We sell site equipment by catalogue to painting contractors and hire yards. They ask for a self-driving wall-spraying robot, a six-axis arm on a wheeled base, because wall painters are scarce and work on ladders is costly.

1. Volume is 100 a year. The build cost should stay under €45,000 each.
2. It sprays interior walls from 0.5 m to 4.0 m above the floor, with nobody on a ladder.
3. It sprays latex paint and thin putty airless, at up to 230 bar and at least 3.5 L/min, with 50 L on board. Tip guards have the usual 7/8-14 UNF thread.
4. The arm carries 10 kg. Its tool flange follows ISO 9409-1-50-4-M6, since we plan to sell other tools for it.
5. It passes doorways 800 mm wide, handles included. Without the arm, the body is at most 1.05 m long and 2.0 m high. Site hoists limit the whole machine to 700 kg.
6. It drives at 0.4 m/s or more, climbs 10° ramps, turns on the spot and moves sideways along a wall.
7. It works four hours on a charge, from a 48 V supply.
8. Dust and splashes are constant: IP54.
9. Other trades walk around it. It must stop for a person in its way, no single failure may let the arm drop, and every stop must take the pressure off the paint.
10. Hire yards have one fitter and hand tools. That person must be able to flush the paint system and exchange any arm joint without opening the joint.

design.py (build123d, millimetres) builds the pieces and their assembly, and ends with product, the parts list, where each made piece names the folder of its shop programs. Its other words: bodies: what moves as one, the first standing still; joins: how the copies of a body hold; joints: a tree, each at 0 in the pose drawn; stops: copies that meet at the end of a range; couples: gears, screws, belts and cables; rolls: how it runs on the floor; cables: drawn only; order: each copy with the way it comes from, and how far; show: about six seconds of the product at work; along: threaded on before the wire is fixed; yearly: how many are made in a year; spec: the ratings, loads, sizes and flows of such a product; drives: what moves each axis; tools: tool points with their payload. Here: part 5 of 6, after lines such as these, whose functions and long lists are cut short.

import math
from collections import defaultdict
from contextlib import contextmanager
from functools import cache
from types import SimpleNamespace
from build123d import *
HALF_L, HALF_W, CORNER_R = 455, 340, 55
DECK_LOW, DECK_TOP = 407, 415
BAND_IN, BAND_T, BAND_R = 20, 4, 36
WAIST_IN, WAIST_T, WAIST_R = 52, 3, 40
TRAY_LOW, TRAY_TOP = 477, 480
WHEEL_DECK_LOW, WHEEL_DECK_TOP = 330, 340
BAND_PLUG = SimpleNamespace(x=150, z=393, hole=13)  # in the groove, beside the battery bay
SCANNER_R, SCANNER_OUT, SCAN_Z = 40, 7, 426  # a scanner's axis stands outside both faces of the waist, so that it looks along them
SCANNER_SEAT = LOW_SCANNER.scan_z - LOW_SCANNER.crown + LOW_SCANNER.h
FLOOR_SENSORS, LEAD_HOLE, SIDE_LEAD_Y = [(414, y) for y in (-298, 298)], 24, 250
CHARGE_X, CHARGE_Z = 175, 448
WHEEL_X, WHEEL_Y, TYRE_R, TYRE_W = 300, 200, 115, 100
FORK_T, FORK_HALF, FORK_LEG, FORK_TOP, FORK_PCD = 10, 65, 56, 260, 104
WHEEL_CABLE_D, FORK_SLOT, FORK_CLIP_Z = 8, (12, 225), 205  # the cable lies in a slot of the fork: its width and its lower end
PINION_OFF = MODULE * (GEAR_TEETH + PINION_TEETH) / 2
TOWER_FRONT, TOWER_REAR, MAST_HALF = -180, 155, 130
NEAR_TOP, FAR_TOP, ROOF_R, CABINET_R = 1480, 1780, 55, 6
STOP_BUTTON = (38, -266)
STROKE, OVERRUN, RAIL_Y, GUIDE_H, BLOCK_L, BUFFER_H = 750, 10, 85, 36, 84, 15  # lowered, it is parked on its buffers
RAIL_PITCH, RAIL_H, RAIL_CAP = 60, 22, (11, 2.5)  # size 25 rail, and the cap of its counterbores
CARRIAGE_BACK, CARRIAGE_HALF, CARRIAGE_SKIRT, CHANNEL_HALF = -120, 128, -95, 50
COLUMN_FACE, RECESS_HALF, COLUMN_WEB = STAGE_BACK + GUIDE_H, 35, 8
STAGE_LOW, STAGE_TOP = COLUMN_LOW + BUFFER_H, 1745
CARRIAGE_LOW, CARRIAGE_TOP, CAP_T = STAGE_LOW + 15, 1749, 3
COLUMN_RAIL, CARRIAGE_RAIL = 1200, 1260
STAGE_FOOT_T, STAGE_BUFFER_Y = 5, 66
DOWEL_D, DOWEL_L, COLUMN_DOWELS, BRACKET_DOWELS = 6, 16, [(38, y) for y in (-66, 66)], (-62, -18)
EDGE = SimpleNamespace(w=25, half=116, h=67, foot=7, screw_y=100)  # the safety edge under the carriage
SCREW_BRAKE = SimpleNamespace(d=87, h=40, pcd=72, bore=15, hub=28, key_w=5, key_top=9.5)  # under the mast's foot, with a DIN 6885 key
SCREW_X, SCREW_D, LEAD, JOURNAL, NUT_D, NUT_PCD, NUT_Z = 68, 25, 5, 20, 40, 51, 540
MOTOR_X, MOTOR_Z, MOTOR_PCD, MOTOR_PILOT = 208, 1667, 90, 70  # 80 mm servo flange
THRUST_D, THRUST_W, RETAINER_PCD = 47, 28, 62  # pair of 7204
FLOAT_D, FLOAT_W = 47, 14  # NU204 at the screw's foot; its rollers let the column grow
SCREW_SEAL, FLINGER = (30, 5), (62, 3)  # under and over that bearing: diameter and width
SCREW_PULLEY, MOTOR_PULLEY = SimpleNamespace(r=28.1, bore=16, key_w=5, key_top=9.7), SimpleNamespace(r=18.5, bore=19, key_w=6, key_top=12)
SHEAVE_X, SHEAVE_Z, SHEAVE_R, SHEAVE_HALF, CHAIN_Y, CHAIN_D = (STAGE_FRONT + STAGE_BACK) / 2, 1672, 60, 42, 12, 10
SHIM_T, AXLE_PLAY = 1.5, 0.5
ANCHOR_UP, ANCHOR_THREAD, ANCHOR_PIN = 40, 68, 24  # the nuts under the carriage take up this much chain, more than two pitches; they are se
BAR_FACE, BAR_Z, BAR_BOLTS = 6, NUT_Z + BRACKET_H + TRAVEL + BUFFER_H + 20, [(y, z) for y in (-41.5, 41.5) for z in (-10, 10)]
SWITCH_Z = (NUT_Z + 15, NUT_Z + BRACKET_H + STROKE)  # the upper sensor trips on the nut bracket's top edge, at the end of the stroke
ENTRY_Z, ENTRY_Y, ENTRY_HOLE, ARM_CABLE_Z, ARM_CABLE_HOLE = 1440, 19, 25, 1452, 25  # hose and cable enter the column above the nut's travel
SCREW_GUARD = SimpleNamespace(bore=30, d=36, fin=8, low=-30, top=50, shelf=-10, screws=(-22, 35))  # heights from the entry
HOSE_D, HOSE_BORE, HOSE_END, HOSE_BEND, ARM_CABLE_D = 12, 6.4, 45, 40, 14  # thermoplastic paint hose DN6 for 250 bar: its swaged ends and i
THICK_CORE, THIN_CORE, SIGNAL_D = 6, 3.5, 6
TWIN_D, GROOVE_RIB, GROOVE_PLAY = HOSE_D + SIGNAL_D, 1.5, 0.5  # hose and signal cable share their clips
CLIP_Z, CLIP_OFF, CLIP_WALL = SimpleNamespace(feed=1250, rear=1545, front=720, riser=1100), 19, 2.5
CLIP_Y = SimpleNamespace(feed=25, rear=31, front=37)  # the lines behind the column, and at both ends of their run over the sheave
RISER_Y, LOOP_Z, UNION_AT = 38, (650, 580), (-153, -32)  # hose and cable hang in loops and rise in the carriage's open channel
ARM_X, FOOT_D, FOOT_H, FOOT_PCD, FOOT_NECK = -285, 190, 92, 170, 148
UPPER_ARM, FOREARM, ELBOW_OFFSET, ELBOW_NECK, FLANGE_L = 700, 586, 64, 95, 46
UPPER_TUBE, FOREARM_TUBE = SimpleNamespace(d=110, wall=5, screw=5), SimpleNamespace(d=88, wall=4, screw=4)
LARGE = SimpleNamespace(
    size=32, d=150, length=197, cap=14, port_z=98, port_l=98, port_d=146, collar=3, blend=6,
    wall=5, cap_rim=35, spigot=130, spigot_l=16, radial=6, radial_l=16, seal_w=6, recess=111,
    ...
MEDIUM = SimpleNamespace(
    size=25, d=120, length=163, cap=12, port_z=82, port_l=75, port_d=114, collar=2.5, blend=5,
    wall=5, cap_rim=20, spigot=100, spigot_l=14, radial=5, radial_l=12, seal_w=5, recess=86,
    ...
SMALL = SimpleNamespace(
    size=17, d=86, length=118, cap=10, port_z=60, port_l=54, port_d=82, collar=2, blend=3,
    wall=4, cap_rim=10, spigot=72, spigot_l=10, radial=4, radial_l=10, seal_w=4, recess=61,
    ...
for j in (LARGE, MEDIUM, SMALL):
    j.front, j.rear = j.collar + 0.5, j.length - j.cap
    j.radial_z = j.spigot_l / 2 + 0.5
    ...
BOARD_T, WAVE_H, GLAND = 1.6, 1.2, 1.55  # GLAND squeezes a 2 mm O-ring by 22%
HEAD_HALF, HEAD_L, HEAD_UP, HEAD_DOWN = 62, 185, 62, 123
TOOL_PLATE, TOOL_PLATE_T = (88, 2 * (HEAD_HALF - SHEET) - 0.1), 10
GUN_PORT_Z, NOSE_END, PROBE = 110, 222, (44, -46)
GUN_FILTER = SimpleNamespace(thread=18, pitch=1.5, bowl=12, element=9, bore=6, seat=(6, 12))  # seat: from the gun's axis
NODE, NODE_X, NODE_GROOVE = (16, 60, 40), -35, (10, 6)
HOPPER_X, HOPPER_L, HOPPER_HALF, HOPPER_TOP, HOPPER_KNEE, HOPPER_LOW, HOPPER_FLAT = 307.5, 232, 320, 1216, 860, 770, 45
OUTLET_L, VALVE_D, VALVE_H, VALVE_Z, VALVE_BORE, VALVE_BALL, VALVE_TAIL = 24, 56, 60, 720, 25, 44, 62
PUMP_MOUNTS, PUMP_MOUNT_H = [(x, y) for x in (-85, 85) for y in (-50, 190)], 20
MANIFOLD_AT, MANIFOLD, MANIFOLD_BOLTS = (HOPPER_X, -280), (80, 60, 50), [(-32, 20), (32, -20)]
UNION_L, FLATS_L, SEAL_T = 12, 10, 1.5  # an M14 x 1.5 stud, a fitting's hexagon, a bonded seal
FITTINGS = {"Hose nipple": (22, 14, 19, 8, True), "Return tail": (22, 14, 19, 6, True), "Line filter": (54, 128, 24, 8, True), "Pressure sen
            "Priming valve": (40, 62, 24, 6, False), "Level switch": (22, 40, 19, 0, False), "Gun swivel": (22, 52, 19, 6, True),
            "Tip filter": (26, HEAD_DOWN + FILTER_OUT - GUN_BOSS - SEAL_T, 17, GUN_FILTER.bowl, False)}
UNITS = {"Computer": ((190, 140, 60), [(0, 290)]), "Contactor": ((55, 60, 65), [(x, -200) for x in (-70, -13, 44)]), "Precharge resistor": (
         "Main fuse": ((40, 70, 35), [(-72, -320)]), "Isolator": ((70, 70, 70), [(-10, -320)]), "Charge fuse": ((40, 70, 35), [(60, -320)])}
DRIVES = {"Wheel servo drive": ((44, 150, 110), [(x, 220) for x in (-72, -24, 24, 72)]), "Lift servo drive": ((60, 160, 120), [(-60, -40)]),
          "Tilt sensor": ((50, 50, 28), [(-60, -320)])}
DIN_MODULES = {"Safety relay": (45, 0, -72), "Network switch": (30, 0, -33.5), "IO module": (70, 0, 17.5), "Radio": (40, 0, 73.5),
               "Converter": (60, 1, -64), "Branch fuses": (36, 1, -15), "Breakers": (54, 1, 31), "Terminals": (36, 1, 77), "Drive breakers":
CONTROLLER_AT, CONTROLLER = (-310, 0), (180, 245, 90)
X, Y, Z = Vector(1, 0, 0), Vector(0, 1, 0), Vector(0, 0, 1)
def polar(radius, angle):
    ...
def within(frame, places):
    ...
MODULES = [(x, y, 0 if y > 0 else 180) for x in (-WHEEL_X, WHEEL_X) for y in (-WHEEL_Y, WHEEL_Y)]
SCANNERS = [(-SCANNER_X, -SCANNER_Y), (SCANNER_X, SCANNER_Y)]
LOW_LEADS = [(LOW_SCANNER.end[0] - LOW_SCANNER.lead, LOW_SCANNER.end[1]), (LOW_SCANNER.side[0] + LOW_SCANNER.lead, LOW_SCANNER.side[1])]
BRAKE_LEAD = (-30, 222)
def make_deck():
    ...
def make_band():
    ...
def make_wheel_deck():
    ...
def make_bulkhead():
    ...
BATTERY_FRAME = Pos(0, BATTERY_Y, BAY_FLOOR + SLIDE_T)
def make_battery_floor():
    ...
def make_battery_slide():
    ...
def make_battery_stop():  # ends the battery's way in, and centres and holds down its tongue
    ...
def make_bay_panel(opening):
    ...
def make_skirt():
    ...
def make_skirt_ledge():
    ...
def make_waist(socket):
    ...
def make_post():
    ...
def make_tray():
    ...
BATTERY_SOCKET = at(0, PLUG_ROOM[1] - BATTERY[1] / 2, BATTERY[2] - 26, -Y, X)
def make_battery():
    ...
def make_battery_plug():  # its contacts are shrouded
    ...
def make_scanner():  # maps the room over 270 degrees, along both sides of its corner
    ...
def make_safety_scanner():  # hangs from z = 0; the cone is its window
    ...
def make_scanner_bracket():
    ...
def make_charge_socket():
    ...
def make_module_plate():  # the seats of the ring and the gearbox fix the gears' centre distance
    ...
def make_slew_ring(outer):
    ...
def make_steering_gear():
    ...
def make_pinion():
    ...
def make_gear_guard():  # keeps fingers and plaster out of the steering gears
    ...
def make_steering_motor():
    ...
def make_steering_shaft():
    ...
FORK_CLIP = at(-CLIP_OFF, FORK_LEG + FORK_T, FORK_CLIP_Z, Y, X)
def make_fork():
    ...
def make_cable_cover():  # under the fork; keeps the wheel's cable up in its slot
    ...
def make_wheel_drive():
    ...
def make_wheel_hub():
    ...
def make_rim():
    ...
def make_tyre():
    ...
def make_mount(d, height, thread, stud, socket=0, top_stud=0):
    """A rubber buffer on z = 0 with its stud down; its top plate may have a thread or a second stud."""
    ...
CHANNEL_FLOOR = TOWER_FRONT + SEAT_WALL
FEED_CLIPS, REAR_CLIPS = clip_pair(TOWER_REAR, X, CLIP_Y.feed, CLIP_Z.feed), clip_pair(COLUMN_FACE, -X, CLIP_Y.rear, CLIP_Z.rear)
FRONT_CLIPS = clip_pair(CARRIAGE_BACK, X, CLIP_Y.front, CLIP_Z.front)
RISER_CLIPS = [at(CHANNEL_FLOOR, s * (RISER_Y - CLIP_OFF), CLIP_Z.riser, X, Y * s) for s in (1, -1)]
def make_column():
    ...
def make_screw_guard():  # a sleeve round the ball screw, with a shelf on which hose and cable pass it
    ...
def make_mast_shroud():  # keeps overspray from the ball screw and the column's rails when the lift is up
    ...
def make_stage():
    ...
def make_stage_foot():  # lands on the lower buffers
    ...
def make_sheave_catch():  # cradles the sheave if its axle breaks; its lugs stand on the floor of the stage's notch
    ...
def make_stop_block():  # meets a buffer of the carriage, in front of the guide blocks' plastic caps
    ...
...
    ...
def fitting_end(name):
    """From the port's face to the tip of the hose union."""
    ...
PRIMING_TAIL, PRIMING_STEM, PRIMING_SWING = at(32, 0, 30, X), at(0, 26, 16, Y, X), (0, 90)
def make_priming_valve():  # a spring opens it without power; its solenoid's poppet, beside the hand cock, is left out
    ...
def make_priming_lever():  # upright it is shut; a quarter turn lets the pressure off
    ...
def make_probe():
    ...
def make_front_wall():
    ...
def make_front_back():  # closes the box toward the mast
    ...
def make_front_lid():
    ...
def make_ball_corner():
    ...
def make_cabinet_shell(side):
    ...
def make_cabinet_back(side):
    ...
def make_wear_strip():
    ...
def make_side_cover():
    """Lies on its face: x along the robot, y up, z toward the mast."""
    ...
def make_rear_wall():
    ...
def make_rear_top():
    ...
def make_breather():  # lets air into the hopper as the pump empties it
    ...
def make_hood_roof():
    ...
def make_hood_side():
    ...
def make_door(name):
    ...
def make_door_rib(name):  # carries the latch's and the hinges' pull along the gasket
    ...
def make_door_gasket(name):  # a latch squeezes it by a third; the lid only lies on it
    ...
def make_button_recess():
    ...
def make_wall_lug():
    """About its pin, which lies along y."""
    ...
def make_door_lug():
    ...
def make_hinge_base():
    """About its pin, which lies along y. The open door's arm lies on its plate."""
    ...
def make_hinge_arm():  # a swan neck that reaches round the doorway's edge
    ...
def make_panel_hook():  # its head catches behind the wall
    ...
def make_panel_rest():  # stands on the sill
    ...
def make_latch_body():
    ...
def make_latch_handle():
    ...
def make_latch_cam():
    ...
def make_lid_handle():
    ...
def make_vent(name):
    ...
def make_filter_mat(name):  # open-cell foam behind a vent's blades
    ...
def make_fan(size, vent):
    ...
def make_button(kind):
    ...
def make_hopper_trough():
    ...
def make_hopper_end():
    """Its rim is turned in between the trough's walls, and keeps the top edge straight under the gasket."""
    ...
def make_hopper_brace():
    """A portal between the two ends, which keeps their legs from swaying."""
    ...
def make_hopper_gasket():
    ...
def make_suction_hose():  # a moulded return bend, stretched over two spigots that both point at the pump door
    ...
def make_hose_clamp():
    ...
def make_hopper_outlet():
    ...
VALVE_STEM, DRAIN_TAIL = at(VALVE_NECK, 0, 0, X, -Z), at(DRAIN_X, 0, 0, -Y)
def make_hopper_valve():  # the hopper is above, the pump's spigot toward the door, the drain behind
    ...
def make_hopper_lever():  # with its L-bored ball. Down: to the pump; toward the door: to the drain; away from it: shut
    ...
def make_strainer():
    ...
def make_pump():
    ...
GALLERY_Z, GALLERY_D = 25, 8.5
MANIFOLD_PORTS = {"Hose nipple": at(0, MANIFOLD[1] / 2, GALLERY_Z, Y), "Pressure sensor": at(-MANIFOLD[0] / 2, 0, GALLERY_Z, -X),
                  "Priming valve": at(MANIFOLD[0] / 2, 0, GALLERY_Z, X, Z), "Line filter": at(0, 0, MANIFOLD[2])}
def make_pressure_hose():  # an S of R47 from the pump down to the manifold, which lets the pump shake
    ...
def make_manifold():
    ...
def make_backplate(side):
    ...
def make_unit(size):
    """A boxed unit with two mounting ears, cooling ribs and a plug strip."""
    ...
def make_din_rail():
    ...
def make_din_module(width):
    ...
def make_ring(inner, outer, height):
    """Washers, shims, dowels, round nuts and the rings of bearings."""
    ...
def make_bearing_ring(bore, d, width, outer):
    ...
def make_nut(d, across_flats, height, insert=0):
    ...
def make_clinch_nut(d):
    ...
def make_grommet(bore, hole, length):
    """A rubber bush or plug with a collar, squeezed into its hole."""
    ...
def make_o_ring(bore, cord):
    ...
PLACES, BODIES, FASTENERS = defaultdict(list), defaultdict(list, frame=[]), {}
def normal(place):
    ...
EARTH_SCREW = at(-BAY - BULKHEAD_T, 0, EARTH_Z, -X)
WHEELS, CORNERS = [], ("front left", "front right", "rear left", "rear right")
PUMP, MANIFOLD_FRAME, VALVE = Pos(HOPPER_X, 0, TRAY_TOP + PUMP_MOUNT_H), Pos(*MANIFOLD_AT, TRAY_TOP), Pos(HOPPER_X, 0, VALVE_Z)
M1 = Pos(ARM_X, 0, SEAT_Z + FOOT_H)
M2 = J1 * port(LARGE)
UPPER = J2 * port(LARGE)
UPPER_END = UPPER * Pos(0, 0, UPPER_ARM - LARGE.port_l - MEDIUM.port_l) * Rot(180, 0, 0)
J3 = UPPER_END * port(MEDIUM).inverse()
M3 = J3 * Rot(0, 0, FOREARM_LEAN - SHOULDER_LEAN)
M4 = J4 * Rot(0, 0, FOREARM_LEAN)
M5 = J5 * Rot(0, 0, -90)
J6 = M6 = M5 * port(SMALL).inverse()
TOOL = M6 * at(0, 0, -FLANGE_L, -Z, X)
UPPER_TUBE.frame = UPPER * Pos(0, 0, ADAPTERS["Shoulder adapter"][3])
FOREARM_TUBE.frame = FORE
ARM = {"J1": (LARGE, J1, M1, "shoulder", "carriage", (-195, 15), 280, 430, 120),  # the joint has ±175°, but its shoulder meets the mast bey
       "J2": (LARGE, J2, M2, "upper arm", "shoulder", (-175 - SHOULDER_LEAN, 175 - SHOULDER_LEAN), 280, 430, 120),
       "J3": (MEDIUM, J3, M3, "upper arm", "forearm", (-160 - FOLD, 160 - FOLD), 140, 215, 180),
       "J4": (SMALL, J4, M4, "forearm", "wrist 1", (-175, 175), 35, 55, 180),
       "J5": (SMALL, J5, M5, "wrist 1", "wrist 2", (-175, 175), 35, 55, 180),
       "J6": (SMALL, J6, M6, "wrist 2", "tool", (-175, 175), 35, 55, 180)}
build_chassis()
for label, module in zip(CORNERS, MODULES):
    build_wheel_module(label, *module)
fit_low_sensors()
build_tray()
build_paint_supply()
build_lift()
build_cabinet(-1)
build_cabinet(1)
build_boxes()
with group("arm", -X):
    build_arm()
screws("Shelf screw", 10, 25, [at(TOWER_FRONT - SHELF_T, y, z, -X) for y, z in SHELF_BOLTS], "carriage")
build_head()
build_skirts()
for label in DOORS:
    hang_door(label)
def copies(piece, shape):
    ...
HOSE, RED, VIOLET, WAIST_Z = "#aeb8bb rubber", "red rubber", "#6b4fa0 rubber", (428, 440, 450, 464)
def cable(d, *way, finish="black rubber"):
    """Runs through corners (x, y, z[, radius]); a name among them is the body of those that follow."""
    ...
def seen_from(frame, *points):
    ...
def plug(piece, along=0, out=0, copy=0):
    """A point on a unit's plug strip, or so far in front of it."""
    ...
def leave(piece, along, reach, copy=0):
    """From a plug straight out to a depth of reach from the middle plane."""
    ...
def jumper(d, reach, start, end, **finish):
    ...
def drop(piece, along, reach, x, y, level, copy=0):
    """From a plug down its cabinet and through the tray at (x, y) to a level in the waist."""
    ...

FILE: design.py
def wire_power():
    plus, minus = seen_from(BATTERY_FRAME * BATTERY_SOCKET, (-14, 14, 27), (14, 14, 27))
    cable(10, *leave("Main fuse", -8, 238), (plus.X, plus.Y, 505), plus, finish=RED)
    cable(10, *leave("Terminals", (8, -24), 300), (71, -300, 700), (minus.X, minus.Y, 505), minus)
    for start, end, reach in ((("Main fuse", 8), ("Isolator", 0), 262), (("Isolator", -20), ("Contactor", -16), 265), (("Contactor", 0), ("Contactor", 8, 1), 248), (("Contactor", -8, 1), ("Breakers", (-18, -24)), 272)):
        jumper(10, reach, start, end, finish=RED)
    jumper(10, 272, ("Terminals", (8, 24)), ("Breakers", (-18, 24)))
    jumper(4, 228, ("Contactor", -19, 1), ("Precharge resistor", -6))
    jumper(4, 234, ("Contactor", 19, 1), ("Precharge resistor", 0))
    jumper(7, 264, ("Isolator", -8), ("Converter", (-18, -24)), finish=RED)
    jumper(7, 262, ("Converter", (-18, 24)), ("Terminals", (-8, 24)))
    jumper(5, 256, ("Converter", 0), ("Branch fuses", 0))
    for k, (piece, along) in enumerate((("Safety relay", -26), ("Network switch", -26), ("IO module", -26), ("Radio", -26), ("Computer", -70))):
        jumper(4, 254, ("Branch fuses", (6 * k - 12, 14)), (piece, along))
    jumper(7, 240, ("Isolator", 20), ("Charge fuse", -8), finish=RED)
    jumper(7, 236, ("Charge fuse", 8), ("Contactor", -12, 2), finish=RED)
    for d, piece, along, copy, hole, dx, finish in ((7, "Contactor", 12, 2, (8, 226), -10, RED), (7, "Terminals", (-8, -24), 0, (8, 216), 10, "black rubber"), (4, "Contactor", 20, 2, (0, 232), 0, "black rubber")):
        y = -hole[1]
        cable(d, *drop(piece, along, 262, *hole, CHARGE_Z, copy), (CHARGE_X + dx, y, CHARGE_Z), (CHARGE_X + dx, WAIST_IN - HALF_W + 30, CHARGE_Z), finish=finish)
    jumper(4, 266, ("Safety relay", (18, -26)), ("Contactor", 0, 2))  # its mirror contact holds the drives while the charger is in
    for k, finish in enumerate((RED, "black rubber")):
        cable(10, *drop("Breakers", (2 + 14 * k, 8), 286, -14, 222 + 13 * k, WAIST_Z[k]), *across_the_waist(200 + 13 * k, WAIST_Z[k]),
              *drop("Drive breakers", (-62, 24 * k - 12), 276 + 12 * k, 6 + 12 * k, 220, WAIST_Z[k])[::-1], finish=finish)
    for k in range(4):
        jumper(9, 298, ("Drive breakers", (18 * k - 18, 24)), ("Wheel servo drive", -14, k))
    jumper(10, 300, ("Drive breakers", (-40, -24)), ("Lift servo drive", -16))
    jumper(12, 306, ("Drive breakers", (58, -24)), ("Pump drive", -16))
    x, y, z = EARTH_SCREW.position
    cable(3, (x - 2, y, z - 6), (x - 2, y, 1.5), (x + 35, y, 1.5))  # drag strap
    cable(4, *seen_from(PUMP, (PUMP_MOUNTS[0][0], PUMP_MOUNTS[0][1] - 5, 8), (PUMP_MOUNTS[0][0], -120, 8)), *seen_from(MANIFOLD_FRAME, (-32, 90, MANIFOLD[2] + 2), (-32, 25, MANIFOLD[2] + 2)), finish="#9ab52a rubber")


def wire_control_cabinet():
    for k, end in enumerate((("Contactor", 16, 0), ("Contactor", 0, 1), ("Precharge resistor", 6))):  # coils and mirror contacts
        jumper(4, 258, ("Safety relay", (6 * k - 18, -26)), end)
    jumper(5, 256, ("Network switch", 24), ("Computer", -40))
    jumper(5, 256, ("Network switch", 14), ("Radio", 14))
    jumper(5, 256, ("Network switch", 4), ("IO module", 4))
    jumper(4, 262, ("IO module", (-16, 24)), ("Safety relay", (16, 24)))  # the call to prime, and the relay's state
    cable(5, *leave("Safety relay", 24, STOP_BUTTON[1]), (-86, STOP_BUTTON[1], 1380), (*STOP_BUTTON, 1380), (*STOP_BUTTON, NEAR_TOP - 42))
    for k, (piece, unit) in enumerate((("Key switch", "IO module"), ("Start button", "Safety relay"), ("Halt button", "IO module"), ("Key switch", "Converter"))):  # down the hinged edge, where the door's swing twists them
        x, y, z = PLACES[piece][0].position
        cable(4, *leave(unit, -18 + 6 * k, 275), (-125, -275, 1020), (-125, -300, 990), "cabinet door", (-125, -300, 925), (x, -256, 925), (x, -256, z), (x, y + 42, z))
    x, y, z = PLACES["Fan 80"][0].position
    cable(3, *leave("IO module", 12, 275), (-125, -275, 1200), (-125, -310, 1190), "cabinet door", (-125, -330, z), (x - 40, -330, z))
    for k, corner in enumerate(SCANNERS):
        x, y = (v - math.copysign(SCANNER_R / math.sqrt(2), v) for v in corner)
        for d, unit, level in ((5, "Network switch", WAIST_Z[0]), (4, "Branch fuses", WAIST_Z[1])):  # the scan and the supply
            way = [] if x < 0 else [(170, -180, level), (186, -160, level), (186, y, level)]
            cable(d, *drop(unit, (-8, -8 - 8 * k), 262, -44 + 56 * k, 266, level), *way, (x, y, level))


def wire_low_sensors():
    """Each lead rises straight through the wheel deck, clear of the tyres' sweep, and holds its supply and two safety outputs."""
    (end_x, _), (side_x, side_y), level, between = *LOW_LEADS, WAIST_Z[1], (WHEEL_DECK_TOP + DECK_LOW) / 2
    for s in (-1, 1):
        def to_relay(k):
            return drop("Safety relay", (6 * k - 18, 14 + 3 * s), 268, 35 * s - 15, 226 + 8 * k, level)[::-1]

        round_the_wheel = [(s * 345, -100, level), (s * 340, -245, level)]
        cable(6, (s * end_x, 0, SCANNER_SEAT), (s * end_x, 0, level), *round_the_wheel, *to_relay(0))
        cable(6, (s * side_x, s * side_y, SCANNER_SEAT), (s * side_x, s * side_y, WHEEL_DECK_TOP + 8), (s * side_x, s * SIDE_LEAD_Y, DECK_LOW - 8), (s * side_x, s * SIDE_LEAD_Y, level),
              *[(side_x, -190, level)] * (s > 0), *to_relay(1))
        for k, (x, y) in enumerate(FLOOR_SENSORS):
            hole = (s * end_x, math.copysign(6, y))
            cable(4, (s * x, y, WHEEL_DECK_TOP + 12), (s * x, y, between), (*hole, between), (*hole, level), *round_the_wheel, *to_relay(2 + k))


def across_the_waist(x, level):
    """From under the control cabinet, behind the mast, to under the drive cabinet."""
    return [(140, -184, level), (x, -184, level), (x, 184, level), (140, 184, level)]


def wire_drive_cabinet():
    for k, (unit, along) in enumerate((("Computer", 60), ("Safety relay", (12, 8)))):  # CAN from its master; the safety channels
        cable(6, *drop(unit, along, 262, -38, 250 + 8 * k, WAIST_Z[3]), *across_the_waist(188 + 8 * k, WAIST_Z[3]), *drop("Lift servo drive", -6 + 8 * k, 290, -10 - 8 * k, 218, WAIST_Z[3])[::-1])
    jumper(6, 290, ("Lift servo drive", 10), ("Pump drive", 30))  # both run on from drive to drive in one sheath
    jumper(6, 286, ("Pump drive", 20), ("Wheel servo drive", -5, 3))
    for k in range(3):
        jumper(6, 277, ("Wheel servo drive", -5, k), ("Wheel servo drive", -5, k + 1))
    jumper(5, 284, ("Lift servo drive", -24), ("Tilt sensor", 0))  # CAN
    # The tilt sensor's 24 V and its two safety outputs; the lift's instant stop
    for k, (start, end) in enumerate(((("Branch fuses", (12, -24)), ("Tilt sensor", -12)), (("Safety relay", (18, 2)), ("Tilt sensor", 12)), (("Safety relay", (18, 14)), ("Lift servo drive", -11)))):
        y = 240 + 8 * k
        cable(4, *drop(*start, 270, -26, 240 + 5 * k, WAIST_Z[3]), *across_the_waist(203 + 5 * k, WAIST_Z[3]), (30, y, WAIST_Z[3]), (30, y, 540), *leave(*end, y + 36)[::-1])
    brake_z = DECK_TOP - SCREW_BRAKE.h / 2
    cable(6, *drop("Lift servo drive", 24, 292, *BRAKE_LEAD, brake_z - 8), (SCREW_X, 90, brake_z - 8), (SCREW_X, SCREW_BRAKE.d / 2, brake_z - 8))
    x, y, z = PLACES["Fan 80"][1].position
    cable(3, *leave("Pump drive", 42, 290), (-125, 290, 800), (-125, 310, 760), "drive door", (-125, 330, z), (x - 40, 330, z))
    for k, (label, (x, y, _)) in enumerate(zip(CORNERS, MODULES)):
        s, lane, drive = math.copysign(1, x), -50 + 12 * k, 3 - k
        for d, along, hole_y, level, cross in ((WHEEL_CABLE_D, 4, 268, WAIST_Z[2], 228), (7, 13, 248, WAIST_Z[0], 242)):
            lead = drop("Wheel servo drive", along, 310, lane, hole_y, level, drive)
            if d == 7:  # steering motor
                motor_y = y - math.copysign(PINION_OFF, y)
                cable(d, *lead, (s * 150, 190, level), (s * cross, 190, level), (s * cross, motor_y, level), (x - s * 30, motor_y, level))
                continue
            way = [(s * 235, 262, level)] if y > 0 else [(s * 150, 178, level), (s * cross, 178, level), (s * cross, -150, level)]
            slot, leg = FORK_TOP - FORK_T / 2, y + in_clip(FORK_CLIP, d, 0)[1]  # a torsion cable: the steering twists the loose metre above the fork
            cable(d, *lead, *way, (x, y, level), (x, y, DECK_LOW - 10), f"{label} fork", (x, y, slot), (x, leg, slot), (x, leg, TYRE_R + 40))


def wire_rear_box():
    def to_notch(side, piece, along, reach, hole, x, y, level):
        return [*drop(piece, along, reach, *hole, level), (140, side * 196, level), (x, side * 196, level), (x, y, level)]

    cable(12, *to_notch(1, "Pump drive", 8, 306, (18, 250), 176, 96, WAIST_Z[1]), (176, 96, 595), (205, 180, 595), (HOPPER_X - 64, 180, 595))
    cable(10, *to_notch(1, "Lift servo drive", 17, 300, (8, 266), 172, 52, WAIST_Z[1]), (172, 52, 1300), (MOTOR_X, 80, 1400), (MOTOR_X, 80, 1540), (MOTOR_X, 40, 1540))
    x, y, z = PLACES["Fan 120"][0].position
    cable(3, *to_notch(1, "Pump drive", -34, 290, (26, 234), 184, 72, WAIST_Z[2]), (184, 72, 695), (230, y + 30, 695), (x - 12, y + 30, 695), (x - 12, y + 30, z + 60))
    for k, z in enumerate(SWITCH_Z):
        cable(3, *to_notch(-1, "Safety relay", (14, -8 - 6 * k), 258, (-28 + 5 * k, 274), 180, -4 * k - 2, WAIST_Z[2]), (180, 0, z), (TOWER_REAR + 12, 0, z))
    (x, y), z, switch = MANIFOLD_AT, TRAY_TOP + GALLERY_Z, PLACES["Level switch"][0].position
    ends = (("IO module", (-26, 24), [(180, -100, 560), (x - 85, -160, 540), (x - 65, y, 540), (x - 65, y, z + 12)]),
            ("Safety relay", (6, -18), [(186, -100, z - 15), (x + 85, -100, z - 15), (x + 85, y + 60, z), (x + 85, y + 20, z)]),
            ("IO module", (-6, 24), [(182, -70, 700), (switch.X, switch.Y, 700), switch - Z * FITTINGS["Level switch"][1]]))
    for k, (unit, along, end) in enumerate(ends):  # pressure sensor, priming valve, level switch
        cable(4, *to_notch(-1, unit, along, 258, (-16 + 6 * k, 274), *end[0][:2], WAIST_Z[2]), *end)


def wire_front_box():
    def from_controller(along, x, y, level):
        start = plug("Arm controller", along)
        return [start, start + Z * 60, (x, y, start.Z + 60), (x, y, level)]

    cable(ARM_CABLE_D, *from_controller(-40, -248, -186, WAIST_Z[0]), (-150, -186, WAIST_Z[0]), *drop("Breakers", (9, -12), 284, -40, 236, WAIST_Z[0])[::-1])
    for d, unit, along, x, level in ((5, "Network switch", 20, -256, WAIST_Z[1]), (6, "Safety relay", 40, -226, WAIST_Z[3])):
        cable(d, *from_controller(along, x, -192, level), (-150, -196, level), *drop(unit, (8, -2), 262, -58, 222, level)[::-1])
    x, y, _ = PLACES["Fan 120"][1].position
    start = plug("Arm controller", -70)
    cable(3, start, start + Z * 20, (start.X, y + 12, start.Z + 20), (x - 60, y + 12, start.Z + 20))
    wire_mast(from_controller(-10, -238, -176, 456))


def in_clip(seat, d, z, across=0):
    """The point at a height on the upright line through a clip for a diameter."""
    middle = seen_from(seat, (CLIP_OFF, 0, d / 2 + CLIP_WALL))[0]
    return middle.X, middle.Y + across, z


def bent(radius, *corners):
    return [(*corner, radius) for corner in corners]


def over_sheave(y):
    return ["stage", *bent(SHEAVE_R, *((x, y, SHEAVE_Z + SHEAVE_R) for x in (REAR_STRAND, FRONT_STRAND))), "carriage"]


def clip_to_clip(side, d, across, lane):
    """From the column over the sheave to the carriage, as long as the chains beside it."""
    rear, front = REAR_CLIPS[side > 0], FRONT_CLIPS[side > 0]
    return [in_clip(rear, d, CLIP_Z.rear + 25, across), (REAR_STRAND, lane, CLIP_Z.rear + 80), *over_sheave(lane), (FRONT_STRAND, lane, CLIP_Z.front + 120), in_clip(front, d, CLIP_Z.front + 25, across)]


SWING_X = 200  # behind the column the lines swing out, to turn square into their grommets


def up_the_column(side, d):
    return [in_clip(FEED_CLIPS[side > 0], d, CLIP_Z.feed + 40), (SWING_X, side * ENTRY_Y, ENTRY_Z - 70)]


def past_the_screw(side, z):
    """Through the grommet and along the guard's shelf."""
    return [(SWING_X, side * ENTRY_Y, z), (TOWER_REAR - 20, side * ENTRY_Y, z), (SCREW_X + 20, side * (SCREW_GUARD.d / 2 + RECESS_HALF) / 2, z)]


def wire_mast(start):
    """The arm's five cores have a sleeve where they lie still, and run side by side where they bend."""
    d, (*_, side_y, level), socket_face, swing = ARM_CABLE_D, start[-1], plug_face(LARGE, M1), CARRIAGE_BACK - 10
    foot, entry = in_clip(FEED_CLIPS[0], d, level), past_the_screw(-1, ENTRY_Z)
    feed = bent(3 * d, *start, (foot[0], side_y, level), foot, *up_the_column(-1, d))
    rear = bent(3 * d, *entry, (in_clip(REAR_CLIPS[0], d, 0)[0], *entry[-1][1:]), in_clip(REAR_CLIPS[0], d, CLIP_Z.rear - 20))
    loop = bent(3 * d, in_clip(FRONT_CLIPS[0], d, LOOP_Z[1]), in_clip(RISER_CLIPS[0], d, LOOP_Z[1]))
    riser = bent(3 * d, in_clip(RISER_CLIPS[0], d, CLIP_Z.riser + 60), (swing, 0, ARM_CABLE_Z - 110), (swing, 0, ARM_CABLE_Z), (ARM_X, 0, ARM_CABLE_Z), socket_face)
    cable(d, *feed, *rear, in_clip(REAR_CLIPS[0], d, CLIP_Z.rear + 7))
    cable(d, "carriage", in_clip(FRONT_CLIPS[0], d, CLIP_Z.front + 7), *loop, *riser)
    for core, lane, across in ((THICK_CORE, INNER_LANE, 1), (THIN_CORE, OUTER_LANE, -3)):
        for off, finish in ((-core / 2, RED), (core / 2, "black rubber")):
            cable(core, *feed, *rear, *clip_to_clip(-1, d, across + off, off - lane), *loop, *riser, finish=finish)
    under, beside = past_the_screw(1, ENTRY_Z - HOSE_D / 2), HOSE_D / 2  # the signal cable goes with the hose
    cable(SIGNAL_D, *feed, *under, (COLUMN_FACE - 22, *under[-1][1:]), in_clip(REAR_CLIPS[1], TWIN_D, CLIP_Z.rear - 20, beside), *clip_to_clip(1, TWIN_D, beside, OUTER_LANE),
          in_clip(FRONT_CLIPS[1], TWIN_D, LOOP_Z[0], beside), in_clip(RISER_CLIPS[0], d, LOOP_Z[0]), *riser, finish=VIOLET)
    x, y = EDGE_LEAD
    cable(3, "carriage", (TOWER_FRONT + EDGE.w, y, STAGE_LOW - 10), (x, y, STAGE_LOW - 10), (x, y, CARRIAGE_LOW + 15), (CHANNEL_FLOOR + 2, y, CARRIAGE_LOW + 60), (CHANNEL_FLOOR + 2, y, ARM_CABLE_Z - 60),
          (CHANNEL_FLOOR + 12, y, ARM_CABLE_Z - 25), (CHANNEL_FLOOR + 12, y, ARM_CABLE_Z - 8.5), (ARM_X - 10, 0, ARM_CABLE_Z - 8.5), socket_face - X * 10)  # safety edge


TOP_PLUGS = -65  # the bearing at which the harness comes down on a board
# Single cores and the bus cable, side by side: diameter, place across, finish
SHOULDER_CORES = ((4.4, -2.3, RED), (4.4, 2.3, "black rubber"))
WRIST_CORES = ((2.7, 2.85, RED), (2.7, 0.1, "black rubber"), (3, -2.8, VIOLET))


def harness(cores, frame, *way):
    """Lays cores along one way, apart along the frame's y."""
    for d, across, finish in cores:
        cable(d, *(item if isinstance(item, str) else item + Plane(frame).y_dir * across for item in way), finish=finish)


def over_tube(j, frame, x, end, rise=12):
    """From the plug through the cable tube, where it twists, and in a loop down to a height."""
    return seen_from(frame, (0, 0, 2 + PLUG_IN), (0, 0, j.spline_z + 6), (0, 0, tube_end(j) + rise), (x, 0, tube_end(j) + rise), (x, 0, end))


def onto_board(j, frame, cores, output, case, rise):
    """Out of the cable tube and down to the plugs on top of the board."""
    aimed = frame * Rot(0, 0, TOP_PLUGS)
    start, *loop = over_tube(j, aimed, 0.4 * j.board_d, j.board_z + BOARD_T, rise)
    harness(cores, aimed, output, start, loop[0], case, *loop[1:])


def beside_motor(j):
    return (j.can_d + j.d - 2 * j.wall) / 4


def out_of_port(j, frame):
    """From under the board, down beside the motor, to the side port's axis."""
    x, land = beside_motor(j), j.board_d / 2 - 4
    return seen_from(frame, (land, 0, j.board_z), (land, 0, j.board_z - 4), (x, 0, j.board_z - 4 - 1.8 * (x - land)), (x, 0, j.port_z))


def plug_face(j, mate):
    return seen_from(mate, (0, 0, 2 - j.plug_l))[0]

def wire_arm():
    bus, passing = ((3, -9.3, VIOLET),), ((2.7, -6.1, RED), (2.7, 6.1, "black rubber"))
    link = seen_from(UPPER_END, (0, 0, 140), (LINK_PLUG.x, 0, 75), (LINK_PLUG.x, 0, LINK_PLUG.z[1]), (LINK_PLUG.x, 0, LINK_PLUG.z[0]), (LINK_PLUG.x, 0, 17), (0, 0, -8))
    for name, onward, cores in (("J1", [plug_face(LARGE, M2)], SHOULDER_CORES + bus), ("J2", link[:3], bus)):
        j, frame, _, case, output, *_ = ARM[name]
        onto_board(j, frame, SHOULDER_CORES + bus, output, case, 17)
        harness(cores, frame, case, *out_of_port(j, frame), *onward)
        start, *loop = over_tube(j, frame, beside_motor(j), j.port_z, 9)  # the outer joints' pair passes these boards by
        harness(passing, frame, output, start, loop[0], case, *loop[1:], *onward)
    inlets = {"J3": link[3:], "J4": [plug_face(MEDIUM, M3), *seen_from(M3, (0, 0, -ELBOW_OFFSET))], "J5": [plug_face(SMALL, M4)], "J6": [plug_face(SMALL, M5)]}
    for name, inlet in inlets.items():
        j, frame, _, case, output, *_ = ARM[name]
        harness(WRIST_CORES, frame, case, *inlet, *out_of_port(j, frame)[::-1])
        onto_board(j, frame, WRIST_CORES, output, case, 8)
    harness(WRIST_CORES, TOOL, "tool", plug_face(SMALL, M6), *seen_from(TOOL, (0, 0, TOOL_PLATE_T - 1.8), (NODE_X, 0, TOOL_PLATE_T - 1.8)))
    top, lead = TOOL_PLATE_T + NODE[2], PROBE[1] + 9.5
    cable(3, "tool", *seen_from(TOOL, (NODE_X, -23, top), (NODE_X, -23, top + 20), (*polar(25, 213), top + 20)))  # gun solenoid
    cable(3, "tool", *seen_from(TOOL, (NODE_X, -15, top), (NODE_X, -15, top + 8), (NODE_X, lead, top + 35), (NODE_X, lead, 125), (PROBE[0], lead, 150), (PROBE[0], lead, HEAD_L)))
    for j, frame, _, case, *_ in ARM.values():
        x, land, low = -beside_motor(j), 4 - j.board_d / 2, j.lead_z - j.lead / 4
        cable(j.lead, case, *seen_from(frame, (2 - j.stator_d / 2, 0, low), (x, 0, low), (x, 0, j.board_z - 4 + 1.8 * (x - land)), (land, 0, j.board_z - 4), (land, 0, j.board_z)))  # three phases in a sleeve
        cable(2, case, *seen_from(frame, (0, j.brake_d / 2 - 2.5, j.brake_z + j.brake_l), (0, j.brake_d / 2 - 2.5, j.board_z)))


def through_clips(tube):
    return [point for seat in within(tube.frame, clip_seats(tube, tube.clip_turn)) for point in seen_from(seat, *((CLIP_OFF, y, HOSE_D / 2 + CLIP_WALL) for y in (-25, 25)))]


def lay_hoses():
    tail = (MANIFOLD_FRAME * MANIFOLD_PORTS["Priming valve"] * Pos(0, 0, SEAL_T) * PRIMING_TAIL).position
    back, drain = PLACES["Return tail"][0].position + Z * (SEAL_T - fitting_end("Return tail")), (VALVE * DRAIN_TAIL).position
    cable(10, tail, (tail.X, tail.Y, 690), (back.X, -150, 690), (back.X, back.Y, 690), back, finish=HOSE)  # priming return
    cable(25, drain, (drain.X, -180, VALVE_Z), (drain.X, -180, 560), finish=HOSE)  # drain; its end is drawn out of the pump door
    (x, y), filter_top, union = MANIFOLD_AT, TRAY_TOP + MANIFOLD[2] + fitting_end("Line filter"), CARRIAGE_TOP + CAP_T
    crest, entry, beside = filter_top + HOSE_END + HOSE_BEND, past_the_screw(1, ENTRY_Z + SIGNAL_D / 2), -SIGNAL_D / 2
    rear = in_clip(REAR_CLIPS[1], TWIN_D, CLIP_Z.rear - 20, beside)
    cable(HOSE_D, (x, y, filter_top), *bent(HOSE_BEND, (x, y, crest), (225, -250, crest), (222, -150, 670), (190, CLIP_Y.feed, 660), in_clip(FEED_CLIPS[1], HOSE_D, 770),
                                            *up_the_column(1, HOSE_D), *entry, (rear[0], *entry[-1][1:]), rear),
          *clip_to_clip(1, TWIN_D, beside, INNER_LANE),
          *bent(HOSE_BEND, in_clip(FRONT_CLIPS[1], TWIN_D, LOOP_Z[0], beside), *(in_clip(RISER_CLIPS[1], HOSE_D, z) for z in (LOOP_Z[0], CLIP_Z.riser + 300)), (*UNION_AT, CARRIAGE_TOP - 120)),
          (*UNION_AT, union - 2 * UNION_L), finish=HOSE)  # up the mast
    elbow, swivel, upper = J3.position, seen_from(TOOL * GUN_PORTS["Gun swivel"], (0, 0, fitting_end("Gun swivel")))[0], through_clips(UPPER_TUBE)
    # Three bows stand behind the arm. 750 mm at the shoulder and 500 at the elbow let J1 to J3 go wherever the mast lets them, at R45 or more;
    # 720 mm at the wrist let the gun swing and roll a quarter turn each way, to which the controller holds J5 and J6 while the head is on
    cable(HOSE_D, "carriage", (*UNION_AT, union + 7 + UNION_L), (*UNION_AT, union + 85, 60),
          "shoulder", *bent(55, (ARM_X + 55, 30, 1925), (ARM_X + 55, 150, 1915), (ARM_X + 90, 105, 1805)),
          "upper arm", *bent(60, upper[0] - normal(UPPER) * 80, *upper, (elbow.X + 70, -135, elbow.Z - 35)), *bent(45, (elbow.X + 105, -20, elbow.Z + 40)),
          "forearm", *bent(45, (elbow.X + 85, 60, elbow.Z - 35)), *bent(60, (elbow.X + 42, -7, elbow.Z - 135), *through_clips(FOREARM_TUBE)),
          *bent(75, (elbow.X + 120, 85, swivel.Z + 40), (elbow.X - 45, 170, swivel.Z - 15)), "tool", (swivel.X, swivel.Y + 85, swivel.Z, 75), swivel, finish=HOSE)  # along the arm
    for y in (-CHAIN_Y, CHAIN_Y):  # leaf chains LL0822, drawn as cords
        cable(CHAIN_D, (REAR_STRAND, y, BAR_Z + 20 + ANCHOR_UP + ANCHOR_PIN), *over_sheave(y), (FRONT_STRAND, y, CARRIAGE_LOW + ANCHOR_UP + ANCHOR_PIN), finish="blackened steel")


wire_power()
wire_control_cabinet()
wire_low_sensors()
wire_drive_cabinet()
wire_rear_box()
wire_front_box()
wire_arm()
lay_hoses()

if __name__ == "__main__":
    assembly = Compound(children=[
        *copies("Deck", make_deck()),  # Deck
        *copies("Bulkhead", make_bulkhead()),  # Bulkhead
        *copies("Band", make_band()),  # Band
        *copies("Wheel deck", make_wheel_deck()),  # Wheel deck
        *copies("Battery floor", make_battery_floor()),  # Battery floor
        *copies("Socket waist", make_waist(True)),  # Socket waist
        *copies("Waist", make_waist(False)),  # Waist
        *copies("Post", make_post()),  # Post
        *copies("Tray", make_tray()),  # Tray
        *copies("Hatch frame", make_bay_panel(True)),  # Hatch frame
        *copies("Bay panel", make_bay_panel(False)),  # Bay panel
        *copies("Skirt", make_skirt()),  # Skirt
        *copies("Skirt ledge", make_skirt_ledge()),  # Skirt ledge
        *copies("Battery", make_battery()),  # Battery
        *copies("Battery plug", make_battery_plug()),  # Battery plug
        *copies("Battery slide", make_battery_slide()),  # Battery slide
        *copies("Battery stop", make_battery_stop()),  # Battery stop
        *copies("Scanner", make_scanner()),  # Scanner
        *copies("Safety scanner", make_safety_scanner()),  # Safety scanner
        *copies("Scanner bracket", make_scanner_bracket()),  # Scanner bracket
        *copies("Floor sensor", make_end_switch()),  # Floor sensor
        *copies("Blanking plug", make_grommet(0, BAND_PLUG.hole, BAND_T)),  # Blanking plug
        *copies("Charge socket", make_charge_socket()),  # Charge socket
        *copies("Module plate", make_module_plate()),  # Module plate
        *copies("Fork", make_fork()),  # Fork
        *copies("Cable cover", make_cable_cover()),  # Cable cover
        *copies("Wheel cable clip", make_clip(WHEEL_CABLE_D)),  # Wheel cable clip
        *copies("Steering gear", make_steering_gear()),  # Steering gear
        *copies("Pinion", make_pinion()),  # Pinion
        *copies("Rim", make_rim()),  # Rim
        *copies("Tyre", make_tyre()),  # Tyre
        *copies("Slew outer ring", make_slew_ring(True)),  # Slew outer ring
        *copies("Slew inner ring", make_slew_ring(False)),  # Slew inner ring
        *copies("Steering motor", make_steering_motor()),  # Steering motor
        *copies("Steering shaft", make_steering_shaft()),  # Steering shaft
        *copies("Wheel drive", make_wheel_drive()),  # Wheel drive
        *copies("Wheel hub", make_wheel_hub()),  # Wheel hub
        *copies("Wheel spring", make_mount(50, 20, 10, 10, top_stud=25)),  # Wheel spring
        *copies("Nylon nut M10", make_nut(10, 16, 8.4, 3)),  # Nylon nut M10
        *copies("Thin nut M10", make_nut(10, 16, 5)),  # Thin nut M10
        *copies("Switch nut", make_nut(12, 18, 6)),  # Switch nut
        *copies("Washer M6", make_ring(6.4, 12, 1.6)),  # Washer M6
        *copies("Gear guard", make_gear_guard()),  # Gear guard
        *copies("Column", make_column()),  # Column
        *copies("Screw guard", make_screw_guard()),  # Screw guard
        *copies("Mast shroud", make_mast_shroud()),  # Mast shroud
        *copies("Stage", make_stage()),  # Stage
        *copies("Stage foot", make_stage_foot()),  # Stage foot
        *copies("Stop block", make_stop_block()),  # Stop block
        *copies("Carriage", make_carriage()),  # Carriage
        *copies("Mast foot", make_mast_foot()),  # Mast foot
        *copies("Head plate", make_head_plate()),  # Head plate
        *copies("Nut bracket", make_nut_bracket()),  # Nut bracket
        *copies("Chain bar", make_chain_bar()),  # Chain bar
        *copies("Retainer", make_retainer()),  # Retainer
        *copies("Carriage foot", make_carriage_foot()),  # Carriage foot
        *copies("Carriage cap", make_carriage_cap()),  # Carriage cap
        *copies("Stage cap", make_stage_cap()),  # Stage cap
        *copies("Sheave", make_sheave()),  # Sheave
        *copies("Sheave axle", make_sheave_axle()),  # Sheave axle
        *copies("Sheave spacer", make_sheave_spacer()),  # Sheave spacer
        *copies("Sheave catch", make_sheave_catch()),  # Sheave catch
        *copies("Lift dowel", make_ring(0, DOWEL_D, DOWEL_L)),  # Lift dowel
        *copies("Safety edge", make_safety_edge()),  # Safety edge
        *copies("Column rail", make_rail(COLUMN_RAIL)),  # Column rail
        *copies("Carriage rail", make_rail(CARRIAGE_RAIL)),  # Carriage rail
        *copies("Rail cap", make_ring(0, *RAIL_CAP)),  # Rail cap
        *copies("Guide block", make_guide_block()),  # Guide block
        *copies("Ball screw", make_ball_screw()),  # Ball screw
        *copies("Ball nut", make_ball_nut()),  # Ball nut
        *copies("Safety nut", make_safety_nut()),  # Safety nut
        *copies("Screw seal", seal_ring(JOURNAL, SCREW_SEAL[0], 0, SCREW_SEAL[1])),  # Screw seal
        *copies("Flinger", make_ring(SCREW_D - 0.4, *FLINGER)),  # Flinger
        *copies("Lift motor", make_lift_motor()),  # Lift motor
        *copies("Lift rotor", make_lift_rotor()),  # Lift rotor
        *copies("Screw brake", make_screw_brake()),  # Screw brake
        *copies("Screw brake disc", make_screw_brake_disc()),  # Screw brake disc
        *copies("Screw pulley", make_pulley(SCREW_PULLEY)),  # Screw pulley
        *copies("Motor pulley", make_pulley(MOTOR_PULLEY)),  # Motor pulley
        *copies("Belt", make_belt()),  # Belt
        *copies("Lock nut", make_ring(JOURNAL, 32, 10)),  # Lock nut
        *copies("Chain anchor", make_chain_anchor()),  # Chain anchor
        *copies("Buffer", make_mount(20, BUFFER_H, 6, 10)),  # Buffer
        *copies("Stage buffer", make_mount(30, BUFFER_H - STAGE_FOOT_T, 6, 10)),  # Stage buffer
        *copies("End switch", make_end_switch()),  # End switch
        *copies("Shim", make_ring(20.2, 26, SHIM_T)),  # Shim
        *copies("Axle washer", make_ring(8.4, 24, 2)),  # Axle washer
        *copies("Bearing 6004 outer", make_bearing_ring(20, 42, 12, True)),  # Bearing 6004 outer
        *copies("Bearing 6004 inner", make_bearing_ring(20, 42, 12, False)),  # Bearing 6004 inner
        *copies("Bearing 6804 outer", make_bearing_ring(20, 32, 7, True)),  # Bearing 6804 outer
        *copies("Bearing 6804 inner", make_bearing_ring(20, 32, 7, False)),  # Bearing 6804 inner
        *copies("Bearing NU204 outer", make_bearing_ring(20, FLOAT_D, FLOAT_W, True)),  # Bearing NU204 outer
        *copies("Bearing NU204 inner", make_bearing_ring(20, FLOAT_D, FLOAT_W, False)),  # Bearing NU204 inner
        *copies("Bearing 7204 pair outer", make_bearing_ring(20, THRUST_D, THRUST_W, True)),  # Bearing 7204 pair outer
        *copies("Bearing 7204 pair inner", make_bearing_ring(20, THRUST_D, THRUST_W, False)),  # Bearing 7204 pair inner
        *copies("Bearing 6806 outer", make_bearing_ring(30, 42, 7, True)),  # Bearing 6806 outer
        *copies("Bearing 6806 inner", make_bearing_ring(30, 42, 7, False)),  # Bearing 6806 inner
        *copies("Bearing 6808 outer", make_bearing_ring(40, 52, 7, True)),  # Bearing 6808 outer
        *copies("Bearing 6808 inner", make_bearing_ring(40, 52, 7, False)),  # Bearing 6808 inner
        *copies("Shelf plate", make_shelf_plate()),  # Shelf plate
        *copies("Shelf apron", make_shelf_apron()),  # Shelf apron
        *copies("Gusset", make_gusset()),  # Gusset
        *copies("Shelf back", make_shelf_back()),  # Shelf back
        *copies("Shelf rib", make_shelf_rib()),  # Shelf rib
        *copies("Foot dowel", make_ring(0, 8, 20)),  # Foot dowel
        *copies("Tool dowel", make_ring(0, 6, 16)),  # Tool dowel
        *copies("Clock pin 3", make_ring(0, *LARGE.pin)),  # Clock pin 3
        *copies("Clock pin 2", make_ring(0, *SMALL.pin)),  # Clock pin 2
        *copies("Hinge pin", make_ring(0, 3, 36)),  # Hinge pin
        *copies("Arm foot", make_arm_foot()),  # Arm foot
        *copies("Shoulder adapter", make_adapter("Shoulder adapter")),  # Shoulder adapter
        *copies("Elbow adapter", make_adapter("Elbow adapter")),  # Elbow adapter
        *copies("Wrist adapter", make_adapter("Wrist adapter")),  # Wrist adapter
        *copies("Upper arm tube", make_arm_tube(UPPER_TUBE)),  # Upper arm tube
        *copies("Forearm tube", make_arm_tube(FOREARM_TUBE)),  # Forearm tube
        *copies("Elbow", make_elbow()),  # Elbow
        *copies("Tool flange", make_tool_flange()),  # Tool flange
        *copies("Tool plate", make_tool_plate()),  # Tool plate
        *copies("Head shell", make_head_shell()),  # Head shell
        *copies("Head side", make_head_side()),  # Head side
        *copies("Head top", make_head_panel(False)),  # Head top
        *copies("Head belly", make_head_panel(True)),  # Head belly
        *copies("Link plug", make_link_plug()),  # Link plug
        *copies("Hose grommet", make_grommet(TWIN_D + 2, ENTRY_HOLE, COLUMN_WEB)),  # Hose grommet
        *copies("Hose clip", make_clip(HOSE_D)),  # Hose clip
        *copies("Cable clip", make_clip(ARM_CABLE_D)),  # Cable clip
        *copies("Twin clip", make_clip(TWIN_D)),  # Twin clip
        *copies("Spray gun", make_gun()),  # Spray gun
        *copies("Tip guard", make_tip_guard()),  # Tip guard
        *copies("Tip filter", make_tip_filter()),  # Tip filter
        *copies("Gun swivel", make_fitting("Gun swivel")),  # Gun swivel
        *copies("Hose nipple", make_fitting("Hose nipple")),  # Hose nipple
        *copies("Return tail", make_fitting("Return tail")),  # Return tail
        *copies("Pressure sensor", make_fitting("Pressure sensor")),  # Pressure sensor
        *copies("Priming valve", make_priming_valve()),  # Priming valve
        *copies("Priming lever", make_priming_lever()),  # Priming lever
        *copies("Line filter", make_fitting("Line filter")),  # Line filter
        *copies("Level switch", make_fitting("Level switch")),  # Level switch
        *copies("Bonded seal", make_ring(14.1, 21, SEAL_T)),  # Bonded seal
        *copies("Filter seal", make_ring(GUN_FILTER.thread + 0.1, 25, SEAL_T)),  # Filter seal
        *copies("Hose union", make_hose_union()),  # Hose union
        *copies("Tool node", make_unit(NODE)),  # Tool node
        *copies("Probe", make_probe()),  # Probe
        *copies("Front wall", make_front_wall()),  # Front wall
        *copies("Front lid", make_front_lid()),  # Front lid
        *copies("Front back", make_front_back()),  # Front back
        *copies("Control cabinet shell", make_cabinet_shell(-1)),  # Control cabinet shell
        *copies("Control cabinet back", make_cabinet_back(-1)),  # Control cabinet back
        *copies("Drive cabinet shell", make_cabinet_shell(1)),  # Drive cabinet shell
        *copies("Drive cabinet back", make_cabinet_back(1)),  # Drive cabinet back
        *copies("Side cover", make_side_cover()),  # Side cover
        *copies("Wear strip", make_wear_strip()),  # Wear strip
        *copies("Rear wall", make_rear_wall()),  # Rear wall
        *copies("Rear top", make_rear_top()),  # Rear top
        *copies("Breather", make_breather()),  # Breather
        *copies("Hood roof", make_hood_roof()),  # Hood roof
        *copies("Hood side", make_hood_side()),  # Hood side
        *copies("Button recess", make_button_recess()),  # Button recess
        *copies("Cabinet door", make_door("Cabinet door")),  # Cabinet door
        *copies("Cabinet door rib", make_door_rib("Cabinet door")),  # Cabinet door rib
        *copies("Cabinet door gasket", make_door_gasket("Cabinet door")),  # Cabinet door gasket
        *copies("Drive door", make_door("Drive door")),  # Drive door
        *copies("Drive door rib", make_door_rib("Drive door")),  # Drive door rib
        *copies("Drive door gasket", make_door_gasket("Drive door")),  # Drive door gasket
        *copies("Pump door", make_door("Pump door")),  # Pump door
        *copies("Pump door gasket", make_door_gasket("Pump door")),  # Pump door gasket
        *copies("Battery hatch", make_door("Battery hatch")),  # Battery hatch
        *copies("Battery hatch gasket", make_door_gasket("Battery hatch")),  # Battery hatch gasket
        *copies("Hopper lid", make_door("Hopper lid")),  # Hopper lid
        *copies("Hopper lid gasket", make_door_gasket("Hopper lid")),  # Hopper lid gasket
        *copies("Exhaust vent", make_vent("Exhaust vent")),  # Exhaust vent
        *copies("Inlet vent", make_vent("Inlet vent")),  # Inlet vent
        *copies("Pump vent", make_vent("Pump vent")),  # Pump vent
        *copies("Front vent", make_vent("Front vent")),  # Front vent
        *copies("Ball corner", make_ball_corner()),  # Ball corner
        *copies("Wall lug", make_wall_lug()),  # Wall lug
        *copies("Door lug", make_door_lug()),  # Door lug
        *copies("Hinge base", make_hinge_base()),  # Hinge base
        *copies("Hinge arm", make_hinge_arm()),  # Hinge arm
        *copies("Panel hook", make_panel_hook()),  # Panel hook
        *copies("Panel rest", make_panel_rest()),  # Panel rest
        *copies("Exhaust mat", make_filter_mat("Exhaust vent")),  # Exhaust mat
        *copies("Inlet mat", make_filter_mat("Inlet vent")),  # Inlet mat
        *copies("Pump mat", make_filter_mat("Pump vent")),  # Pump mat
        *copies("Front mat", make_filter_mat("Front vent")),  # Front mat
        *copies("Latch body", make_latch_body()),  # Latch body
        *copies("Latch handle", make_latch_handle()),  # Latch handle
        *copies("Latch cam", make_latch_cam()),  # Latch cam
        *copies("Lid handle", make_lid_handle()),  # Lid handle
        *copies("Fan 80", make_fan(80, "Inlet vent")),  # Fan 80
        *copies("Fan 120", make_fan(120, "Front vent")),  # Fan 120
        *copies("Stop button", make_button("stop")),  # Stop button
        *copies("Key switch", make_button("key")),  # Key switch
        *copies("Start button", make_button("push")),  # Start button
        *copies("Halt button", make_button("push")),  # Halt button
        *copies("Button nut", make_ring(22, 29, 6)),  # Button nut
        *copies("Hopper gasket", make_hopper_gasket()),  # Hopper gasket
        *copies("Suction hose", make_suction_hose()),  # Suction hose
        *copies("Hose clamp", make_hose_clamp()),  # Hose clamp
        *copies("Hopper trough", make_hopper_trough()),  # Hopper trough
        *copies("Hopper brace", make_hopper_brace()),  # Hopper brace
        *copies("Hopper end", make_hopper_end()),  # Hopper end
        *copies("Hopper outlet", make_hopper_outlet()),  # Hopper outlet
        *copies("Hopper valve", make_hopper_valve()),  # Hopper valve
        *copies("Hopper lever", make_hopper_lever()),  # Hopper lever
        *copies("Manifold", make_manifold()),  # Manifold
        *copies("Sealing nut", make_nut(14, 19, 7)),  # Sealing nut
        *copies("Strainer", make_strainer()),  # Strainer
        *copies("Pump", make_pump()),  # Pump
        *copies("Pressure hose", make_pressure_hose()),  # Pressure hose
        *copies("Pump mount", make_mount(30, PUMP_MOUNT_H, 6, 10, socket=8)),  # Pump mount
        *copies("Control backplate", make_backplate(-1)),  # Control backplate
        *copies("Drive backplate", make_backplate(1)),  # Drive backplate
        *copies("Computer", make_unit(UNITS["Computer"][0])),  # Computer
        *copies("Contactor", make_unit(UNITS["Contactor"][0])),  # Contactor
        *copies("Precharge resistor", make_unit(UNITS["Precharge resistor"][0])),  # Precharge resistor
        *copies("Main fuse", make_unit(UNITS["Main fuse"][0])),  # Main fuse
        *copies("Charge fuse", make_unit(UNITS["Charge fuse"][0])),  # Charge fuse
        *copies("Isolator", make_unit(UNITS["Isolator"][0])),  # Isolator
        *copies("Wheel servo drive", make_unit(DRIVES["Wheel servo drive"][0])),  # Wheel servo drive
        *copies("Lift servo drive", make_unit(DRIVES["Lift servo drive"][0])),  # Lift servo drive
        *copies("Pump drive", make_unit(DRIVES["Pump drive"][0])),  # Pump drive
        *copies("Tilt sensor", make_unit(DRIVES["Tilt sensor"][0])),  # Tilt sensor
        *copies("Arm controller", make_unit(CONTROLLER)),  # Arm controller
        *copies("DIN rail", make_din_rail()),  # DIN rail
        *copies("Safety relay", make_din_module(DIN_MODULES["Safety relay"][0])),  # Safety relay
        *copies("Network switch", make_din_module(DIN_MODULES["Network switch"][0])),  # Network switch
        *copies("IO module", make_din_module(DIN_MODULES["IO module"][0])),  # IO module
        *copies("Radio", make_din_module(DIN_MODULES["Radio"][0])),  # Radio
        *copies("Converter", make_din_module(DIN_MODULES["Converter"][0])),  # Converter
        *copies("Breakers", make_din_module(DIN_MODULES["Breakers"][0])),  # Breakers
        *copies("Branch fuses", make_din_module(DIN_MODULES["Branch fuses"][0])),  # Branch fuses
        *copies("Drive breakers", make_din_module(DIN_MODULES["Drive breakers"][0])),  # Drive breakers
        *copies("Terminals", make_din_module(DIN_MODULES["Terminals"][0])),  # Terminals
        *copies("Clinch nut M3", make_clinch_nut(3)),  # Clinch nut M3
        *copies("Clinch nut M4", make_clinch_nut(4)),  # Clinch nut M4
        *copies("Clinch nut M5", make_clinch_nut(5)),  # Clinch nut M5
        *copies("Clinch nut M6", make_clinch_nut(6)),  # Clinch nut M6
        *copies("Stud", make_ring(0, 5, 12)),  # Stud
        *copies("Nut M5", make_nut(5, 8, 4.7)),  # Nut M5
        *copies("Housing 32", make_housing(LARGE)),  # Housing 32
        *copies("Joint cap 32", make_joint_cap(LARGE)),  # Joint cap 32
        *copies("Output flange 32", make_output_flange(LARGE)),  # Output flange 32
        *copies("Motor can 32", make_motor_can(LARGE)),  # Motor can 32
        *copies("Rear shield 32", make_rear_shield(LARGE)),  # Rear shield 32
        *copies("Rotor shaft 32", make_rotor_shaft(LARGE)),  # Rotor shaft 32
        *copies("Cable tube 32", make_cable_tube(LARGE)),  # Cable tube 32
        *copies("Driver board 32", make_driver_board(LARGE)),  # Driver board 32
        *copies("Stator 32", make_stator(LARGE)),  # Stator 32

        *copies("Rotor 32", make_rotor(LARGE)),  # Rotor 32
        *copies("Wave generator 32", make_wave_generator(LARGE)),  # Wave generator 32
        *copies("Flexspline 32", make_flexspline(LARGE)),  # Flexspline 32
        *copies("Circular spline 32", make_circular_spline(LARGE)),  # Circular spline 32
        *copies("Output bearing 32 outer", make_output_bearing(LARGE, True)),  # Output bearing 32 outer
        *copies("Output bearing 32 inner", make_output_bearing(LARGE, False)),  # Output bearing 32 inner
        *copies("Lip seal 32", make_lip_seal(LARGE)),  # Lip seal 32
        *copies("Tube seal 32", make_tube_seal(LARGE)),  # Tube seal 32
        *copies("Tube bush 32", make_tube_bush(LARGE)),  # Tube bush 32
        *copies("Joint plug 32", make_joint_plug(LARGE)),  # Joint plug 32
        *copies("Lead grommet 32", make_grommet(LARGE.lead_hole - 1.5, LARGE.lead_hole, 5)),  # Lead grommet 32
        *copies("Brake 32", make_brake(LARGE)),  # Brake 32
        *copies("Brake disc 32", make_brake_disc(LARGE)),  # Brake disc 32
        *copies("Motor encoder 32", make_motor_encoder(LARGE)),  # Motor encoder 32
        *copies("Output encoder 32", make_output_encoder(LARGE)),  # Output encoder 32
        *copies("Wave washer 32", make_wave_washer(LARGE)),  # Wave washer 32
        *copies("Standoff 32", make_standoff(LARGE)),  # Standoff 32
        *copies("O-ring 32", make_o_ring(LARGE.d - 7, 2)),  # O-ring 32
        *copies("Housing 25", make_housing(MEDIUM)),  # Housing 25
        *copies("Joint cap 25", make_joint_cap(MEDIUM)),  # Joint cap 25
        *copies("Output flange 25", make_output_flange(MEDIUM)),  # Output flange 25
        *copies("Motor can 25", make_motor_can(MEDIUM)),  # Motor can 25
        *copies("Rear shield 25", make_rear_shield(MEDIUM)),  # Rear shield 25
        *copies("Rotor shaft 25", make_rotor_shaft(MEDIUM)),  # Rotor shaft 25
        *copies("Cable tube 25", make_cable_tube(MEDIUM)),  # Cable tube 25
        *copies("Driver board 25", make_driver_board(MEDIUM)),  # Driver board 25
        *copies("Stator 25", make_stator(MEDIUM)),  # Stator 25
        *copies("Rotor 25", make_rotor(MEDIUM)),  # Rotor 25
        *copies("Wave generator 25", make_wave_generator(MEDIUM)),  # Wave generator 25
        *copies("Flexspline 25", make_flexspline(MEDIUM)),  # Flexspline 25
        *copies("Circular spline 25", make_circular_spline(MEDIUM)),  # Circular spline 25
        *copies("Output bearing 25 outer", make_output_bearing(MEDIUM, True)),  # Output bearing 25 outer
        *copies("Output bearing 25 inner", make_output_bearing(MEDIUM, False)),  # Output bearing 25 inner
        *copies("Lip seal 25", make_lip_seal(MEDIUM)),  # Lip seal 25
        *copies("Tube seal 25", make_tube_seal(MEDIUM)),  # Tube seal 25
        *copies("Tube bush 25", make_tube_bush(MEDIUM)),  # Tube bush 25
        *copies("Joint plug 25", make_joint_plug(MEDIUM)),  # Joint plug 25
        *copies("Lead grommet 25", make_grommet(MEDIUM.lead_hole - 1.5, MEDIUM.lead_hole, 5)),  # Lead grommet 25
        *copies("Brake 25", make_brake(MEDIUM)),  # Brake 25
        *copies("Brake disc 25", make_brake_disc(MEDIUM)),  # Brake disc 25
        *copies("Motor encoder 25", make_motor_encoder(MEDIUM)),  # Motor encoder 25
        *copies("Output encoder 25", make_output_encoder(MEDIUM)),  # Output encoder 25
        *copies("Wave washer 25", make_wave_washer(MEDIUM)),  # Wave washer 25
        *copies("Standoff 25", make_standoff(MEDIUM)),  # Standoff 25
        *copies("O-ring 25", make_o_ring(MEDIUM.d - 7, 2)),  # O-ring 25
        *copies("Housing 17", make_housing(SMALL)),  # Housing 17
        *copies("Joint cap 17", make_joint_cap(SMALL)),  # Joint cap 17
        *copies("Output flange 17", make_output_flange(SMALL)),  # Output flange 17
        *copies("Motor can 17", make_motor_can(SMALL)),  # Motor can 17
        *copies("Rear shield 17", make_rear_shield(SMALL)),  # Rear shield 17
        *copies("Rotor shaft 17", make_rotor_shaft(SMALL)),  # Rotor shaft 17
        *copies("Cable tube 17", make_cable_tube(SMALL)),  # Cable tube 17
        *copies("Driver board 17", make_driver_board(SMALL)),  # Driver board 17
        *copies("Stator 17", make_stator(SMALL)),  # Stator 17
        *copies("Rotor 17", make_rotor(SMALL)),  # Rotor 17
        *copies("Wave generator 17", make_wave_generator(SMALL)),  # Wave generator 17
        *copies("Flexspline 17", make_flexspline(SMALL)),  # Flexspline 17
        *copies("Circular spline 17", make_circular_spline(SMALL)),  # Circular spline 17
        *copies("Output bearing 17 outer", make_output_bearing(SMALL, True)),  # Output bearing 17 outer
        *copies("Output bearing 17 inner", make_output_bearing(SMALL, False)),  # Output bearing 17 inner
        *copies("Lip seal 17", make_lip_seal(SMALL)),  # Lip seal 17
        *copies("Tube seal 17", make_tube_seal(SMALL)),  # Tube seal 17
        *copies("Tube bush 17", make_tube_bush(SMALL)),  # Tube bush 17
        *copies("Joint plug 17", make_joint_plug(SMALL)),  # Joint plug 17
        *copies("Lead grommet 17", make_grommet(SMALL.lead_hole - 1.5, SMALL.lead_hole, 5)),  # Lead grommet 17
        *copies("Brake 17", make_brake(SMALL)),  # Brake 17
        *copies("Brake disc 17", make_brake_disc(SMALL)),  # Brake disc 17
        *copies("Motor encoder 17", make_motor_encoder(SMALL)),  # Motor encoder 17
        *copies("Output encoder 17", make_output_encoder(SMALL)),  # Output encoder 17
        *copies("Wave washer 17", make_wave_washer(SMALL)),  # Wave washer 17
        *copies("Standoff 17", make_standoff(SMALL)),  # Standoff 17
        *copies("O-ring 17", make_o_ring(SMALL.d - 7, 2)),  # O-ring 17
